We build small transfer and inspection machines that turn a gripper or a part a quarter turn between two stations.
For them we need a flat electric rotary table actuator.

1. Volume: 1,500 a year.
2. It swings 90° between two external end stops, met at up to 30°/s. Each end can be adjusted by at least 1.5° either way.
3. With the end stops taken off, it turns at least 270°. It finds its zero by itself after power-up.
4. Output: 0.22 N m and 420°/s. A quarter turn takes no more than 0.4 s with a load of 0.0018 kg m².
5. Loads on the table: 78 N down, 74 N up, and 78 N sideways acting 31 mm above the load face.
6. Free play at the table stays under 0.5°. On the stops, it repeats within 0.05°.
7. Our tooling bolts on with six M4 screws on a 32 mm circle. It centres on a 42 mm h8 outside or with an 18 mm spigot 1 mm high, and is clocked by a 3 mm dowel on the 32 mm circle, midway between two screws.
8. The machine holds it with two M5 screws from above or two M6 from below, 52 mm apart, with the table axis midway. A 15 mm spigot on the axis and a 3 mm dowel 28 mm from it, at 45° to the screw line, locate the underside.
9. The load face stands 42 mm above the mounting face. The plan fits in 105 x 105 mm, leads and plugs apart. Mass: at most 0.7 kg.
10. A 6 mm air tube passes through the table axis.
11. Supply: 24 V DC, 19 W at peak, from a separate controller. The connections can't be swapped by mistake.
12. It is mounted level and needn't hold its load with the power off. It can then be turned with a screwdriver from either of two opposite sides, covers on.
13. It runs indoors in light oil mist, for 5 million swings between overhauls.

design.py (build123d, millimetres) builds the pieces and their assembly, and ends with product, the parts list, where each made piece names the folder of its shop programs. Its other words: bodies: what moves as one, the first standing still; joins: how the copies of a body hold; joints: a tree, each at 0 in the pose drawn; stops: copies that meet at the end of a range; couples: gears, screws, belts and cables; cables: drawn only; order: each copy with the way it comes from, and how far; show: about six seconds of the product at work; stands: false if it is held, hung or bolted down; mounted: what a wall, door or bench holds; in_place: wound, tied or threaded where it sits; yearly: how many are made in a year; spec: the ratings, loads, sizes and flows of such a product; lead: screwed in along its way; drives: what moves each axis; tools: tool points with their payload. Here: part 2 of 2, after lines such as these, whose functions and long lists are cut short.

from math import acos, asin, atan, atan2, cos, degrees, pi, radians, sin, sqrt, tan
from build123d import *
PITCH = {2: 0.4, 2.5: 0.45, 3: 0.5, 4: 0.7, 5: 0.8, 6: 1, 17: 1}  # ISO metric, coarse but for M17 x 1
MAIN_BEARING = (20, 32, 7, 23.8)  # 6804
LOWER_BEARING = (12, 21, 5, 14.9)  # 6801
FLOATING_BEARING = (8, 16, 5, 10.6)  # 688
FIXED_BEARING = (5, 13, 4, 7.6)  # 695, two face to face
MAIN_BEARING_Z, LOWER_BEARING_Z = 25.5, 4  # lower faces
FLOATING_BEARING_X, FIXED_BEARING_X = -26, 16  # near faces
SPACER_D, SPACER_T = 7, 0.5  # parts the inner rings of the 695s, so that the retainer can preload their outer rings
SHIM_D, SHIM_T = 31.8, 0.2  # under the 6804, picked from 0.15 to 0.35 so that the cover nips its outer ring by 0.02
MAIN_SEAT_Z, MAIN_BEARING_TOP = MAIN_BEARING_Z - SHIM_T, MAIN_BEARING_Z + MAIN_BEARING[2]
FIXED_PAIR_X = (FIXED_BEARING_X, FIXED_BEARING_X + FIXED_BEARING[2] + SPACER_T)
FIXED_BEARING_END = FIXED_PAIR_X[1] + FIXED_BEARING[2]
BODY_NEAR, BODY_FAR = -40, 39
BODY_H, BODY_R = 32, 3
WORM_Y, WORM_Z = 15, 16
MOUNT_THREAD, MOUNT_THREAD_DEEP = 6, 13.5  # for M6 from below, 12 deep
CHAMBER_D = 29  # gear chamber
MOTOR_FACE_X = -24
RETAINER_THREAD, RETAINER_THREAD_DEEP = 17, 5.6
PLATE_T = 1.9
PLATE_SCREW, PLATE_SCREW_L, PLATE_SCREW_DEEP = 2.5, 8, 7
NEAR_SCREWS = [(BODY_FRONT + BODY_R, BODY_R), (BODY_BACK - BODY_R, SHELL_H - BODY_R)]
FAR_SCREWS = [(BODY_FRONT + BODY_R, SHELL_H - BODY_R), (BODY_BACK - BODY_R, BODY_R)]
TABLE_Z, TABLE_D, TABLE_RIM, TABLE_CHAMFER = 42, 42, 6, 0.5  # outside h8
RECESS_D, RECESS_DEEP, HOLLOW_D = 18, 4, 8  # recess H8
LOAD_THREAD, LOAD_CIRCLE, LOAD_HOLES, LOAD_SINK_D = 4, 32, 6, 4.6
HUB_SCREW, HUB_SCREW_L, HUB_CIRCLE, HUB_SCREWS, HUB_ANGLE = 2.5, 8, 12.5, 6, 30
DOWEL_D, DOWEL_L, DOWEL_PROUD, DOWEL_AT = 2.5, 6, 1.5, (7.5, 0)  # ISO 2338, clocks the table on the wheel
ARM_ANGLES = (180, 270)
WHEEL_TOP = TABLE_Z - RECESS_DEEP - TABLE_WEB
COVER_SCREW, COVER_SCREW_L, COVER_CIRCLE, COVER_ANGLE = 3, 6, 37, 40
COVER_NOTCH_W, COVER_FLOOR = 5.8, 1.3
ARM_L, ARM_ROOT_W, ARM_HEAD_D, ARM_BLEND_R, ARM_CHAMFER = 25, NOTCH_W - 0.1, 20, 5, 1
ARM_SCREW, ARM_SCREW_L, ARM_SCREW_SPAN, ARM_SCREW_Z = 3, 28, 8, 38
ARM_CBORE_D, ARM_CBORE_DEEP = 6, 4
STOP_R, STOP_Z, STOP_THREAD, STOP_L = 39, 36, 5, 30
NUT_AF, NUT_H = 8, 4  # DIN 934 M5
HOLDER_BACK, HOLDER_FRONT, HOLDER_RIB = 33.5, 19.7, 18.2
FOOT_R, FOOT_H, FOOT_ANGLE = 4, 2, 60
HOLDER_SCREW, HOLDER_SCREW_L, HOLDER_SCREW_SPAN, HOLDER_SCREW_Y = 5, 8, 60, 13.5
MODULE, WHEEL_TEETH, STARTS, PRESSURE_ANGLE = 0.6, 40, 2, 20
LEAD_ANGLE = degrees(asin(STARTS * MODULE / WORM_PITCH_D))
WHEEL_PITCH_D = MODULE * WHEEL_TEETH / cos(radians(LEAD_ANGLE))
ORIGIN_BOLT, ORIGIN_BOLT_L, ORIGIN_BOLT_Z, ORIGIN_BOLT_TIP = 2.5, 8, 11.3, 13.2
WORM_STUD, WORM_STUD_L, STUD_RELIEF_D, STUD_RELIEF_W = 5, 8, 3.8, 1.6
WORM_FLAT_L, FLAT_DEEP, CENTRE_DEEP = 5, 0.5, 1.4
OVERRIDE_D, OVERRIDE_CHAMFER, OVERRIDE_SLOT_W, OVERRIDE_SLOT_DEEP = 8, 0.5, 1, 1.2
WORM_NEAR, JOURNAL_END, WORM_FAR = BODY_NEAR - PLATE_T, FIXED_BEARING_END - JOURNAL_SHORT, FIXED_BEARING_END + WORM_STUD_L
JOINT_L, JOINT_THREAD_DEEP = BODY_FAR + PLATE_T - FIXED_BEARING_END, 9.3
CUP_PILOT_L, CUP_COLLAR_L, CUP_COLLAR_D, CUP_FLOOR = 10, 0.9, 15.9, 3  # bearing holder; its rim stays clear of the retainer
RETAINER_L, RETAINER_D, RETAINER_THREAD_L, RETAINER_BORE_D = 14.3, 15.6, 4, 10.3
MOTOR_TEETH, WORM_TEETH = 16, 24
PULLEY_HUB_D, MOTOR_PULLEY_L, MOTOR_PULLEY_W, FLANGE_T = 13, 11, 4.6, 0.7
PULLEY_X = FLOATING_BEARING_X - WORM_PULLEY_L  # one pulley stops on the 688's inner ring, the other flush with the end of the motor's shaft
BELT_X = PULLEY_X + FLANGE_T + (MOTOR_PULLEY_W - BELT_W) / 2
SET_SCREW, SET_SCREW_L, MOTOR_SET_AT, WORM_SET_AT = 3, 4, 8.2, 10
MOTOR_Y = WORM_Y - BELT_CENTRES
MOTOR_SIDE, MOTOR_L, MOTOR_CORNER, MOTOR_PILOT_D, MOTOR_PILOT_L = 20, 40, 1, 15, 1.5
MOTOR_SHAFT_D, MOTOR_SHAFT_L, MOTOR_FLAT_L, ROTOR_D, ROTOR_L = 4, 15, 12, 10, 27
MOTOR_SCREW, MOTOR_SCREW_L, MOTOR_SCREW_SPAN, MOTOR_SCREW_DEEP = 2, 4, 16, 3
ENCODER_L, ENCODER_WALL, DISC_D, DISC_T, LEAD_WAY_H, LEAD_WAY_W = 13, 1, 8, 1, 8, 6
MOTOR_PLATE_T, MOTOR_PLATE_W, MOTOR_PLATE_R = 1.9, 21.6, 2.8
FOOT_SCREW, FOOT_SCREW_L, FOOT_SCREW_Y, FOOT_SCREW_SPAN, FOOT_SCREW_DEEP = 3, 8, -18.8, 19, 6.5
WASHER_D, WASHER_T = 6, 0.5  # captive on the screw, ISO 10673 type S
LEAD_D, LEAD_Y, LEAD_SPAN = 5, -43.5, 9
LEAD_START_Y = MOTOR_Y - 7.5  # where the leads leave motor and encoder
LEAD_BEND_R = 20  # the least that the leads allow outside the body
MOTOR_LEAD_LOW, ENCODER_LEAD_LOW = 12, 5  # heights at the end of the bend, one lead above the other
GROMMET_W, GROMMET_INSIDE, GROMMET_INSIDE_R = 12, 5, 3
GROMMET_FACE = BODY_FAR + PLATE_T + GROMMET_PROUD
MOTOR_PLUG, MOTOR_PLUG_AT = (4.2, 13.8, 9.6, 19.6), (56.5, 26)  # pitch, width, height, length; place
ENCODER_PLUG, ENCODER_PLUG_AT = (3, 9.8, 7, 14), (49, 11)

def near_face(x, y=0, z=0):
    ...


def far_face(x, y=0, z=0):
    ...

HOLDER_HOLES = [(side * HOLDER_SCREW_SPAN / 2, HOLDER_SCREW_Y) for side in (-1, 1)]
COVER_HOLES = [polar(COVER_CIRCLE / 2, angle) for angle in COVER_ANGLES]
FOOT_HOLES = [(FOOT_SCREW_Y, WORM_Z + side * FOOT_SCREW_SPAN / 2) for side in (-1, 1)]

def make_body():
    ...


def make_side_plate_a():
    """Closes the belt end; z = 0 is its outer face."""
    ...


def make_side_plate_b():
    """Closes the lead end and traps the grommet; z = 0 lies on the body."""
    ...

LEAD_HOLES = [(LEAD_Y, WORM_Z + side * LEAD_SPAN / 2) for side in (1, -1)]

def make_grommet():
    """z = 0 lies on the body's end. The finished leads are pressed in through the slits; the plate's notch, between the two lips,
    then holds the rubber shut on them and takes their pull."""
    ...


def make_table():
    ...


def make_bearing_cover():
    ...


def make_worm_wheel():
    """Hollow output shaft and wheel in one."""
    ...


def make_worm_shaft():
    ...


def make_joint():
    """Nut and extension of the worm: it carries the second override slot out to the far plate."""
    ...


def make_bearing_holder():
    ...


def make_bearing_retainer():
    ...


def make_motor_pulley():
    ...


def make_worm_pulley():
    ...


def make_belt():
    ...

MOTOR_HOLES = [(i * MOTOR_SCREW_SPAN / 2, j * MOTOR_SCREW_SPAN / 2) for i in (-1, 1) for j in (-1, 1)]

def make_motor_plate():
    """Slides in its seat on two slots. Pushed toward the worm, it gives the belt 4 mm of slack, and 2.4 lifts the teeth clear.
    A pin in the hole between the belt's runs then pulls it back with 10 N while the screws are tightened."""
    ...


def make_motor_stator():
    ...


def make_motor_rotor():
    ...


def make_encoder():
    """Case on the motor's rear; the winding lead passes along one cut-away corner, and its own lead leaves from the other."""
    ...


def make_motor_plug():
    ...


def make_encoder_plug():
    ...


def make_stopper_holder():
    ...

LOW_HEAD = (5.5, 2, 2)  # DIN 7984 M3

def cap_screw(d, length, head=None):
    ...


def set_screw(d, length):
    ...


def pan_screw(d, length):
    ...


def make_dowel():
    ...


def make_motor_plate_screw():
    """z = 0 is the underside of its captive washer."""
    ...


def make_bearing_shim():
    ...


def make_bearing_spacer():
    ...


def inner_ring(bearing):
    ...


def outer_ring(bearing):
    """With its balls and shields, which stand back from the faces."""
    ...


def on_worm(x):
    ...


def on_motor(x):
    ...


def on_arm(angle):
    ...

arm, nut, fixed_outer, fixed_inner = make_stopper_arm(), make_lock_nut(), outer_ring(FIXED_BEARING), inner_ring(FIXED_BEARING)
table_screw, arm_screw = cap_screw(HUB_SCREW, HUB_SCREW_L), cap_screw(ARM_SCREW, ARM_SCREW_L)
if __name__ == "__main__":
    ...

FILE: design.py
    holder_screw, cover_screw = cap_screw(HOLDER_SCREW, HOLDER_SCREW_L), cap_screw(COVER_SCREW, COVER_SCREW_L, LOW_HEAD)
    motor_screw, foot_screw = cap_screw(MOTOR_SCREW, MOTOR_SCREW_L), make_motor_plate_screw()
    plate_screw, adjuster = pan_screw(PLATE_SCREW, PLATE_SCREW_L), set_screw(STOP_THREAD, STOP_L)
    pulley_screw = set_screw(SET_SCREW, SET_SCREW_L)
    motor_plate_x = MOTOR_FACE_X - MOTOR_PLATE_T
    assembly = Compound(children=[
        Location() * make_body(),  # Body-1
        far_face(BODY_NEAR - PLATE_T).location * make_side_plate_a(),  # Side plate A-1
        far_face(BODY_FAR).location * make_side_plate_b(),  # Side plate B-1
        far_face(BODY_FAR).location * make_grommet(),  # Grommet-1
        *[near_face(BODY_NEAR - PLATE_T, y, z).location * plate_screw for y, z in NEAR_SCREWS],  # Plate screw
        *[far_face(BODY_FAR + PLATE_T, y, z).location * plate_screw for y, z in FAR_SCREWS],  # Plate screw
        Location((0, 0, LOWER_BEARING_Z)) * outer_ring(LOWER_BEARING),  # Lower bearing outer ring-1
        Location((0, 0, LOWER_BEARING_Z)) * inner_ring(LOWER_BEARING),  # Lower bearing inner ring-1
        Location((0, 0, MAIN_SEAT_Z)) * make_bearing_shim(),  # Bearing shim-1
        Location((0, 0, MAIN_BEARING_Z)) * outer_ring(MAIN_BEARING),  # Main bearing outer ring-1
        Location((0, 0, MAIN_BEARING_Z)) * inner_ring(MAIN_BEARING),  # Main bearing inner ring-1
        Location((0, 0, WORM_Z)) * make_worm_wheel(),  # Worm wheel-1
        far_face(ORIGIN_BOLT_TIP, 0, ORIGIN_BOLT_Z).location * set_screw(ORIGIN_BOLT, ORIGIN_BOLT_L),  # Origin bolt-1
        Location((*DOWEL_AT, WHEEL_TOP + DOWEL_PROUD - DOWEL_L)) * make_dowel(),  # Table dowel-1
        Location((0, 0, BODY_H)) * make_bearing_cover(),  # Bearing cover-1
        *[Location((x, y, BODY_H + COVER_FLOOR)) * cover_screw for x, y in COVER_HOLES],  # Cover screw
        Location((0, 0, TABLE_Z)) * make_table(),  # Table-1
        *[Pos(0, 0, TABLE_Z - RECESS_DEEP) * place * table_screw for place in PolarLocations(HUB_CIRCLE / 2, HUB_SCREWS, HUB_ANGLE)],  # Table screw
        *[on_arm(angle) * arm for angle in ARM_ANGLES],  # Stopper arm
        *[on_arm(angle) * far_face(ARM_L - ARM_CBORE_DEEP, side * ARM_SCREW_SPAN / 2).location * arm_screw for angle in ARM_ANGLES for side in (-1, 1)],  # Arm screw
        Location((0, 0, BODY_H)) * make_stopper_holder(),  # Stopper holder-1
        *[Location((x, y, BODY_H + FOOT_H)) * holder_screw for x, y in HOLDER_HOLES],  # Holder screw
        *[Location((side * STOP_R, ARM_HEAD_D / 2 + STOP_L, STOP_Z), (-90, 0, 0)) * adjuster for side in (-1, 1)],  # Adjuster bolt
        *[Location((side * STOP_R, HOLDER_BACK, STOP_Z), (-90, 0, 0)) * nut for side in (-1, 1)],  # Lock nut
        on_worm(0) * make_worm_shaft(),  # Worm shaft-1
        on_worm(FLOATING_BEARING_X) * outer_ring(FLOATING_BEARING),  # Floating bearing outer ring-1
        on_worm(FLOATING_BEARING_X) * inner_ring(FLOATING_BEARING),  # Floating bearing inner ring-1
        *[on_worm(x) * fixed_outer for x in FIXED_PAIR_X],  # Fixed bearing outer ring
        *[on_worm(x) * fixed_inner for x in FIXED_PAIR_X],  # Fixed bearing inner ring
        on_worm(FIXED_PAIR_X[1] - SPACER_T) * make_bearing_spacer(),  # Bearing spacer-1
        on_worm(FIXED_BEARING_X - CUP_FLOOR) * make_bearing_holder(),  # Bearing holder-1
        on_worm(FIXED_BEARING_END) * make_bearing_retainer(),  # Bearing retainer-1
        on_worm(FIXED_BEARING_END) * make_joint(),  # Joint-1
        on_worm(PULLEY_X) * make_worm_pulley(),  # Worm pulley-1
        Location((PULLEY_X + WORM_SET_AT, WORM_Y, WORM_Z + OVERRIDE_D / 2 - FLAT_DEEP + SET_SCREW_L)) * pulley_screw,  # Pulley screw-1
        on_worm(BELT_X) * make_belt(),  # Belt-1
        on_motor(PULLEY_X) * make_motor_pulley(),  # Motor pulley-1
        Location((PULLEY_X + MOTOR_SET_AT, MOTOR_Y, WORM_Z + MOTOR_SHAFT_D / 2 - FLAT_DEEP + SET_SCREW_L)) * pulley_screw,  # Pulley screw-2
        on_motor(MOTOR_FACE_X) * make_motor_stator(),  # Motor stator-1
        on_motor(MOTOR_FACE_X) * make_motor_rotor(),  # Motor rotor-1
        on_motor(MOTOR_FACE_X + MOTOR_L) * make_encoder(),  # Encoder-1
        on_motor(motor_plate_x) * make_motor_plate(),  # Motor plate-1
        *[near_face(motor_plate_x, MOTOR_Y + y, WORM_Z + z).location * motor_screw for y, z in MOTOR_HOLES],  # Motor screw
        *[near_face(motor_plate_x, y, z).location * foot_screw for y, z in FOOT_HOLES],  # Motor plate screw
        Location((*MOTOR_PLUG_AT, 0)) * make_motor_plug(),  # Motor plug-1
        Location((*ENCODER_PLUG_AT, 0)) * make_encoder_plug(),  # Encoder plug-1
    ])


# ---------------------------------------------------------------- the product
def copies(name, count, first=1):
    return [f"{name}-{k}" for k in range(first, first + count)]


def rings(name, k=1):
    return [f"{name} bearing outer ring-{k}", f"{name} bearing inner ring-{k}"]


def thread(male, d, start, end):
    return {"male": male, "d": d, "pitch": PITCH[d], "from": list(start), "to": list(end)}


def put(names, way, travel):
    return {"put": names if isinstance(names, list) else [names], "from": way, "travel": travel}


def lead_bend(z, low):
    """A lead's way through the grommet and round a quarter turn that dips from z to low."""
    dip = asin((z - low) / LEAD_BEND_R)
    way = [["frame", [BODY_FAR - GROMMET_INSIDE, LEAD_Y, z], [1, 0, 0]]]
    for turn in (0, pi / 4, pi / 2):
        aside = LEAD_BEND_R * (1 - cos(turn))
        way.append(["frame", [GROMMET_FACE + LEAD_BEND_R * sin(turn), LEAD_Y + aside * cos(dip), z - aside * sin(dip)], [cos(turn), sin(turn) * cos(dip), -sin(turn) * sin(dip)]])
    return way


UP, NEAR, FAR, FRONT, BACK = [0, 0, 1], [-1, 0, 0], [1, 0, 0], [0, -1, 0], [0, 1, 0]
ANODISED, PLATED, SHEATH = "#9a9a9a anodised aluminium", "#a0a0a0 zinc steel", "#8a8a8a plastic"
MOTOR = "NEMA 8 hybrid stepper motor 20 x 40, 24 V 0.6 A, 0.036 N m holding, with 800 pulse A/B encoder 5 V and leads"
SWING = 90

product = {
    "name": "Electric rotary table, size 10, 90 degree external stops",
    "yearly": 1500,
    "pieces": {
        "Body": {"folder": "body", "material": "aluminium 6063-T6", "finish": ANODISED,
                 "threads": [thread(False, RETAINER_THREAD, (BODY_FAR, WORM_Y, WORM_Z), (BODY_FAR - RETAINER_THREAD_DEEP, WORM_Y, WORM_Z))]},
        "Side plate A": {"folder": "side_plate_a", "material": "aluminium 5052-H32", "finish": ANODISED},
        "Side plate B": {"folder": "side_plate_b", "material": "aluminium 5052-H32", "finish": ANODISED},
        "Grommet": {"folder": "grommet", "material": "rubber NBR", "finish": "black rubber"},
        "Table": {"folder": "table", "material": "aluminium 6061-T6", "finish": ANODISED},
        "Bearing cover": {"folder": "bearing_cover", "material": "aluminium 6061-T6", "finish": ANODISED},
        "Worm wheel": {"folder": "worm_wheel", "material": "stainless steel 420", "finish": "stainless steel"},
        "Worm shaft": {"folder": "worm_shaft", "material": "stainless steel 420", "finish": "stainless steel",
                       "threads": [thread(True, WORM_STUD, (0, 0, WORM_FAR), (0, 0, JOURNAL_END + STUD_RELIEF_W))]},
        "Joint": {"folder": "joint", "material": "stainless steel 303", "finish": "stainless steel",
                  "threads": [thread(False, WORM_STUD, (0, 0, 0), (0, 0, JOINT_THREAD_DEEP))]},
        "Bearing holder": {"folder": "bearing_holder", "material": "aluminium 6061-T6", "finish": "aluminium"},
        "Bearing retainer": {"folder": "bearing_retainer", "material": "aluminium 6061-T6", "finish": "aluminium",
                             "threads": [thread(True, RETAINER_THREAD, (0, 0, RETAINER_L), (0, 0, RETAINER_L - RETAINER_THREAD_L))]},
        "Motor plate": {"folder": "motor_plate", "material": "steel DC01", "finish": "zinc steel"},
        "Stopper arm": {"folder": "stopper_arm", "material": "steel C45", "finish": "#9a8b7c nickel"},
        "Stopper holder": {"folder": "stopper_holder", "material": "aluminium 6061-T6", "finish": ANODISED,
                           "threads": [thread(False, STOP_THREAD, (x, HOLDER_BACK, STOP_Z - BODY_H), (x, HOLDER_FRONT, STOP_Z - BODY_H)) for x in (-STOP_R, STOP_R)]},
        "Main bearing outer ring": {"bought": "BEARING 6804"},
        "Main bearing inner ring": {"bought": "BEARING 6804"},
        "Lower bearing outer ring": {"bought": "BEARING 6801"},
        "Lower bearing inner ring": {"bought": "BEARING 6801"},
        "Floating bearing outer ring": {"bought": "BEARING 688"},
        "Floating bearing inner ring": {"bought": "BEARING 688"},
        "Fixed bearing outer ring": {"bought": "BEARING 695"},
        "Fixed bearing inner ring": {"bought": "BEARING 695"},
        "Motor stator": {"bought": MOTOR, "material": "steel", "finish": "blackened steel", "grams": 53,
                         "threads": [thread(False, MOTOR_SCREW, (x, y, 0), (x, y, MOTOR_SCREW_DEEP)) for x, y in MOTOR_HOLES]},
        "Motor rotor": {"bought": MOTOR, "material": "steel", "finish": "stainless steel", "grams": 18},
        "Encoder": {"bought": MOTOR, "material": "PBT-GF30", "finish": "black plastic", "grams": 8},
        "Worm pulley": {"bought": f"2GT timing pulley, {WORM_TEETH} teeth, bore {OVERRIDE_D}, without flanges", "material": "aluminium 6061-T6", "finish": "aluminium", "grams": 3.2,
                        "threads": [thread(False, SET_SCREW, (-PULLEY_HUB_D / 2, 0, WORM_SET_AT), (-OVERRIDE_D / 2, 0, WORM_SET_AT))]},
        "Motor pulley": {"bought": f"2GT timing pulley, {MOTOR_TEETH} teeth, bore {MOTOR_SHAFT_D}, flanged both sides", "material": "aluminium 6061-T6", "finish": "aluminium", "grams": 2.6,
                         "threads": [thread(False, SET_SCREW, (-PULLEY_HUB_D / 2, 0, MOTOR_SET_AT), (-MOTOR_SHAFT_D / 2, 0, MOTOR_SET_AT))]},
        "Belt": {"bought": "timing belt 140-2GT-4, 70 teeth, glass cord", "material": "rubber CR", "finish": "black rubber", "grams": 1},
        "Motor plug": {"bought": "Mini-Fit plug, 6 ways, keyed and latched, 9 A", "material": "PA6", "finish": "white plastic", "grams": 3},
        "Encoder plug": {"bought": "Micro-Fit plug, 6 ways, keyed and latched, 5 A", "material": "PA6", "finish": "black plastic", "grams": 1},
        "Plate screw": {"bought": f"ISO7045 M{PLATE_SCREW}x{PLATE_SCREW_L}", "finish": PLATED},
        "Table screw": {"bought": f"ISO4762 M{HUB_SCREW}x{HUB_SCREW_L}", "finish": PLATED},
        "Arm screw": {"bought": f"ISO4762 M{ARM_SCREW}x{ARM_SCREW_L}", "finish": PLATED},
        "Holder screw": {"bought": f"ISO4762 M{HOLDER_SCREW}x{HOLDER_SCREW_L}", "finish": PLATED},
        "Motor screw": {"bought": f"ISO4762 M{MOTOR_SCREW}x{MOTOR_SCREW_L}"},
        "Motor plate screw": {"bought": f"ISO 10644 socket cap screw M{FOOT_SCREW}x{FOOT_SCREW_L} with captive washer", "material": "steel", "finish": PLATED, "grams": 0.9,
                              "threads": [thread(True, FOOT_SCREW, (0, 0, 0), (0, 0, WASHER_T - FOOT_SCREW_L))]},
        "Table dowel": {"bought": f"ISO2338 {DOWEL_D}x{DOWEL_L}"},
        "Bearing spacer": {"bought": f"shim ring {FIXED_BEARING[0]} x {SPACER_D} x {SPACER_T}", "material": "steel", "finish": "stainless steel", "grams": 0.1},
        "Bearing shim": {"bought": f"shim ring {CHAMBER_D} x {SHIM_D} x {SHIM_T}", "material": "stainless steel 304", "finish": "stainless steel", "grams": 0.2},
        "Pulley screw": {"bought": f"ISO4026 M{SET_SCREW}x{SET_SCREW_L}"},
        "Origin bolt": {"bought": f"ISO4026 M{ORIGIN_BOLT}x{ORIGIN_BOLT_L}"},
        "Adjuster bolt": {"bought": f"ISO4026 M{STOP_THREAD}x{STOP_L}", "finish": PLATED},
        "Cover screw": {"bought": f"DIN 7984 low head cap screw M{COVER_SCREW}x{COVER_SCREW_L}", "material": "steel", "finish": PLATED, "grams": 0.6,
                        "threads": [thread(True, COVER_SCREW, (0, 0, 0), (0, 0, -COVER_SCREW_L))]},
        "Lock nut": {"bought": f"DIN 934 hexagon nut M{STOP_THREAD}", "material": "steel", "finish": PLATED, "grams": 1.1,
                     "threads": [thread(False, STOP_THREAD, (0, 0, 0), (0, 0, NUT_H))]},
    },
    "bodies": {
        "frame": ["Body-1"],
        "table": ["Table-1", "Worm wheel-1", "Origin bolt-1", "Table dowel-1", "Main bearing inner ring-1", "Lower bearing inner ring-1",
                  *copies("Table screw", HUB_SCREWS), *copies("Stopper arm", 2), *copies("Arm screw", 4)],
        "worm": ["Worm shaft-1", "Joint-1", "Worm pulley-1", "Pulley screw-1", "Floating bearing inner ring-1", *copies("Fixed bearing inner ring", 2), "Bearing spacer-1"],
        "rotor": ["Motor rotor-1", "Motor pulley-1", "Pulley screw-2"],
    },
    "joins": [
        ["Lower bearing outer ring-1", "Body-1", "press"],
        ["Main bearing inner ring-1", "Worm wheel-1", "press"],
        ["Floating bearing inner ring-1", "Worm shaft-1", "press"],
        ["Table dowel-1", "Worm wheel-1", "press"],
        # medium thread locker, which hand tools undo
        ["Joint-1", "Worm shaft-1", "glue"],
        ["Bearing retainer-1", "Body-1", "glue"],
        ["Pulley screw-1", "Worm pulley-1", "glue"],
        ["Pulley screw-2", "Motor pulley-1", "glue"],
        *[[screw, "Worm wheel-1", "glue"] for screw in ["Origin bolt-1", *copies("Table screw", HUB_SCREWS)]],
        *[[screw, "Table-1", "glue"] for screw in copies("Arm screw", 4)],
        *[[screw, "Motor stator-1", "glue"] for screw in copies("Motor screw", 4)],
        *[[screw, "Body-1", "glue"] for screw in copies("Motor plate screw", 2) + copies("Cover screw", len(COVER_HOLES)) + copies("Holder screw", 2)],
    ],
    "joints": [
        {"name": "table", "type": "hinge", "on": "frame", "moves": "table", "at": [0, 0, MAIN_BEARING_Z], "axis": UP, "range": [0, SWING]},
        {"name": "worm", "type": "hinge", "on": "frame", "moves": "worm", "at": [0, WORM_Y, WORM_Z], "axis": FAR},
        {"name": "rotor", "type": "hinge", "on": "frame", "moves": "rotor", "at": [MOTOR_FACE_X, MOTOR_Y, WORM_Z], "axis": FAR},
    ],
    # Each adjuster moves its end by 2 degrees either way, 1.2 a turn, and its nut locks it; both are listed as set
    "stops": [
        {"joint": "table", "at": 0, "between": ["Stopper arm-1", "Adjuster bolt-1"]},
        {"joint": "table", "at": SWING, "between": ["Stopper arm-2", "Adjuster bolt-2"]},
    ],
    # The power runs from the rotor through belt and worm to the table; the couples are listed from the table back
    "couples": [
        {"follows": "worm", "drive": "table", "ratio": WHEEL_TEETH / STARTS, "between": ["Worm shaft-1", "Worm wheel-1"]},
        {"follows": "rotor", "drive": "worm", "ratio": WORM_TEETH / MOTOR_TEETH, "between": ["Motor pulley-1", "Worm pulley-1"], "belt": "Belt-1"},
    ],
    # Turning, the motor gives 0.7 of its holding torque when slow and half of it, 0.018 N m, at the 2100 rpm of 420 deg/s.
    # After the belt (95%), 0.0015 N m of bearing drag and the mesh (54% at a friction of 0.15), that is 0.37 and 0.26 N m at the table.
    # The controller limits it to 0.22; speeding up the rated inertia takes 0.11.
    "drives": [{"joint": "table", "by": ["Motor stator-1", "Motor rotor-1"], "rated": 0.22, "peak": 0.22, "speed": 420, "brake": False}],
    "tools": [{"on": "Table-1", "at": [0, 0, TABLE_Z], "payload_kg": 7.9}],  # 78 N of thrust; inertia up to 0.0018 kg m2
    # Supply: 24 V DC, 0.8 A at peak, to the separate controller, whose emergency-stop input cuts the motor's power.
    # Motor: two phases of 0.6 A from the controller's 24 V chopper, by the motor plug and the upper lead (A, /A, B, /B).
    # Encoder: 5 V, 50 mA from the controller, by the encoder plug and the lower lead (5 V, 0 V, A, /A, B, /B).
    # There is no brake, fan or home sensor. The body is earthed at a mounting screw.
    "cables": [
        {"d": LEAD_D, "finish": SHEATH, "through": [
            ["frame", [MOTOR_FACE_X + MOTOR_L, LEAD_START_Y, LEAD_HOLES[0][1]], FAR],
            *lead_bend(LEAD_HOLES[0][1], MOTOR_LEAD_LOW),
            ["frame", [*MOTOR_PLUG_AT, MOTOR_PLUG[2] / 2], BACK]]},
        {"d": LEAD_D, "finish": SHEATH, "through": [
            ["frame", [MOTOR_FACE_X + MOTOR_L + ENCODER_L / 2, LEAD_START_Y, LEAD_HOLES[1][1]], FAR],
            *lead_bend(LEAD_HOLES[1][1], ENCODER_LEAD_LOW),
            ["frame", [*ENCODER_PLUG_AT, ENCODER_PLUG[2] / 2], BACK]]},
    ],
    "order": [
        {"put": ["Body-1"]},
        put(rings("Lower"), UP, 30),
        {"group": "worm", "steps": [{"put": ["Worm shaft-1"]}, put(rings("Floating"), NEAR, 25), put("Worm pulley-1", NEAR, 20), put("Pulley screw-1", UP, 8)]},
        put("@worm", NEAR, 75),
        put("Bearing shim-1", UP, 10),
        {"group": "wheel", "steps": [{"put": ["Worm wheel-1"]}, put("Origin bolt-1", FAR, 10), put("Table dowel-1", UP, 8), put(rings("Main"), UP, 14)]},
        # the wheel is greased and rolled down into mesh while the worm's far end is still free to give way
        {**put("@wheel", UP, 32), "lead": pi * WHEEL_PITCH_D / tan(radians(LEAD_ANGLE)), "at": [0, 0, WORM_Z]},
        put("Bearing cover-1", UP, 10),
        put(copies("Cover screw", len(COVER_HOLES)), UP, 12),
        put("Bearing holder-1", FAR, 28),
        put(rings("Fixed"), FAR, 26),
        put("Bearing spacer-1", FAR, 22),
        put(rings("Fixed", 2), FAR, 22),
        put("Joint-1", FAR, 20),
        put("Bearing retainer-1", FAR, 20),  # sets the preload
        put("Table-1", UP, 12),
        put(copies("Table screw", HUB_SCREWS), UP, 15),
        put("Motor plate-1", NEAR, 20),
        put(copies("Motor plate screw", 2), NEAR, 26),  # left loose
        # the motor comes tested, with its plugs on; its pulley passes through the plate, and the leads trail out of the far end
        {"group": "motor", "steps": [{"put": ["Motor stator-1", "Motor rotor-1", "Encoder-1"]}, put("Motor pulley-1", NEAR, 14), put("Pulley screw-2", UP, 10)]},
        put("@motor", FAR, 82),
        put(copies("Motor screw", 4), NEAR, 22),
        # slack, the belt is hooked over the flanged pulley and slid onto the other; then the plate is pulled to tension and locked
        {"put": ["Belt-1"], "in_place": "wound"},
        # the leads are pressed into the grommet's slits, and the grommet is slid into the plate's notch
        {"group": "lead end", "steps": [{"put": ["Side plate B-1"]}, put("Grommet-1", FRONT, 16)]},
        put("@lead end", FAR, 12),
        put(copies("Plate screw", 2, first=3), FAR, 12),
        put("Side plate A-1", NEAR, 10),
        put(copies("Plate screw", 2), NEAR, 12),
        put(["Motor plug-1", "Encoder plug-1"], UP, 15),  # on their leads since the motor came, and now laid down
        put("Stopper holder-1", UP, 15),
        put(copies("Holder screw", 2), UP, 15),
        put("Stopper arm-1", NEAR, 10),
        put(copies("Arm screw", 2), NEAR, 32),
        put("Stopper arm-2", FRONT, 10),
        put(copies("Arm screw", 2, first=3), FRONT, 32),
        put(copies("Adjuster bolt", 2), BACK, 28),
        put(copies("Lock nut", 2), BACK, 10),
    ],
    "show": [
        {"move": {"table": SWING - 2}, "seconds": 1.2},
        {"move": {"table": SWING}, "seconds": 0.6},  # closes on the stop in pushing mode
        {"move": {"table": SWING / 2}, "seconds": 0.9},
        {"move": {"table": SWING - 15}, "seconds": 0.8},
        {"move": {"table": 2}, "seconds": 1.4},
        {"move": {"table": 0}, "seconds": 0.8},
    ],
    "spec": {
        "grams": 570,
        "size": [None, None, TABLE_Z],
        "volts": 24,
        "watts": 19,
        "mates": [["Table-1", f"PCD {LOAD_CIRCLE}"], ["Table-1", f"M{LOAD_THREAD}"], ["Body-1", f"M{MOUNT_THREAD}"]],
        "loads": [
            {"on": "Table-1", "newtons": 78, "way": [0, 0, -1], "at": [0, 0, TABLE_Z]},
            {"on": "Table-1", "newtons": 74, "way": UP, "at": [0, 0, TABLE_Z]},
            {"on": "Table-1", "newtons": 78, "way": FAR, "at": [0, 0, TABLE_Z + 31]},  # with 2.4 N m of tilting moment
            {"joint": "table", "newton_metres": 0.22},
        ],
    },
    "stands": False,
    "mounted": ["Body-1"],
}
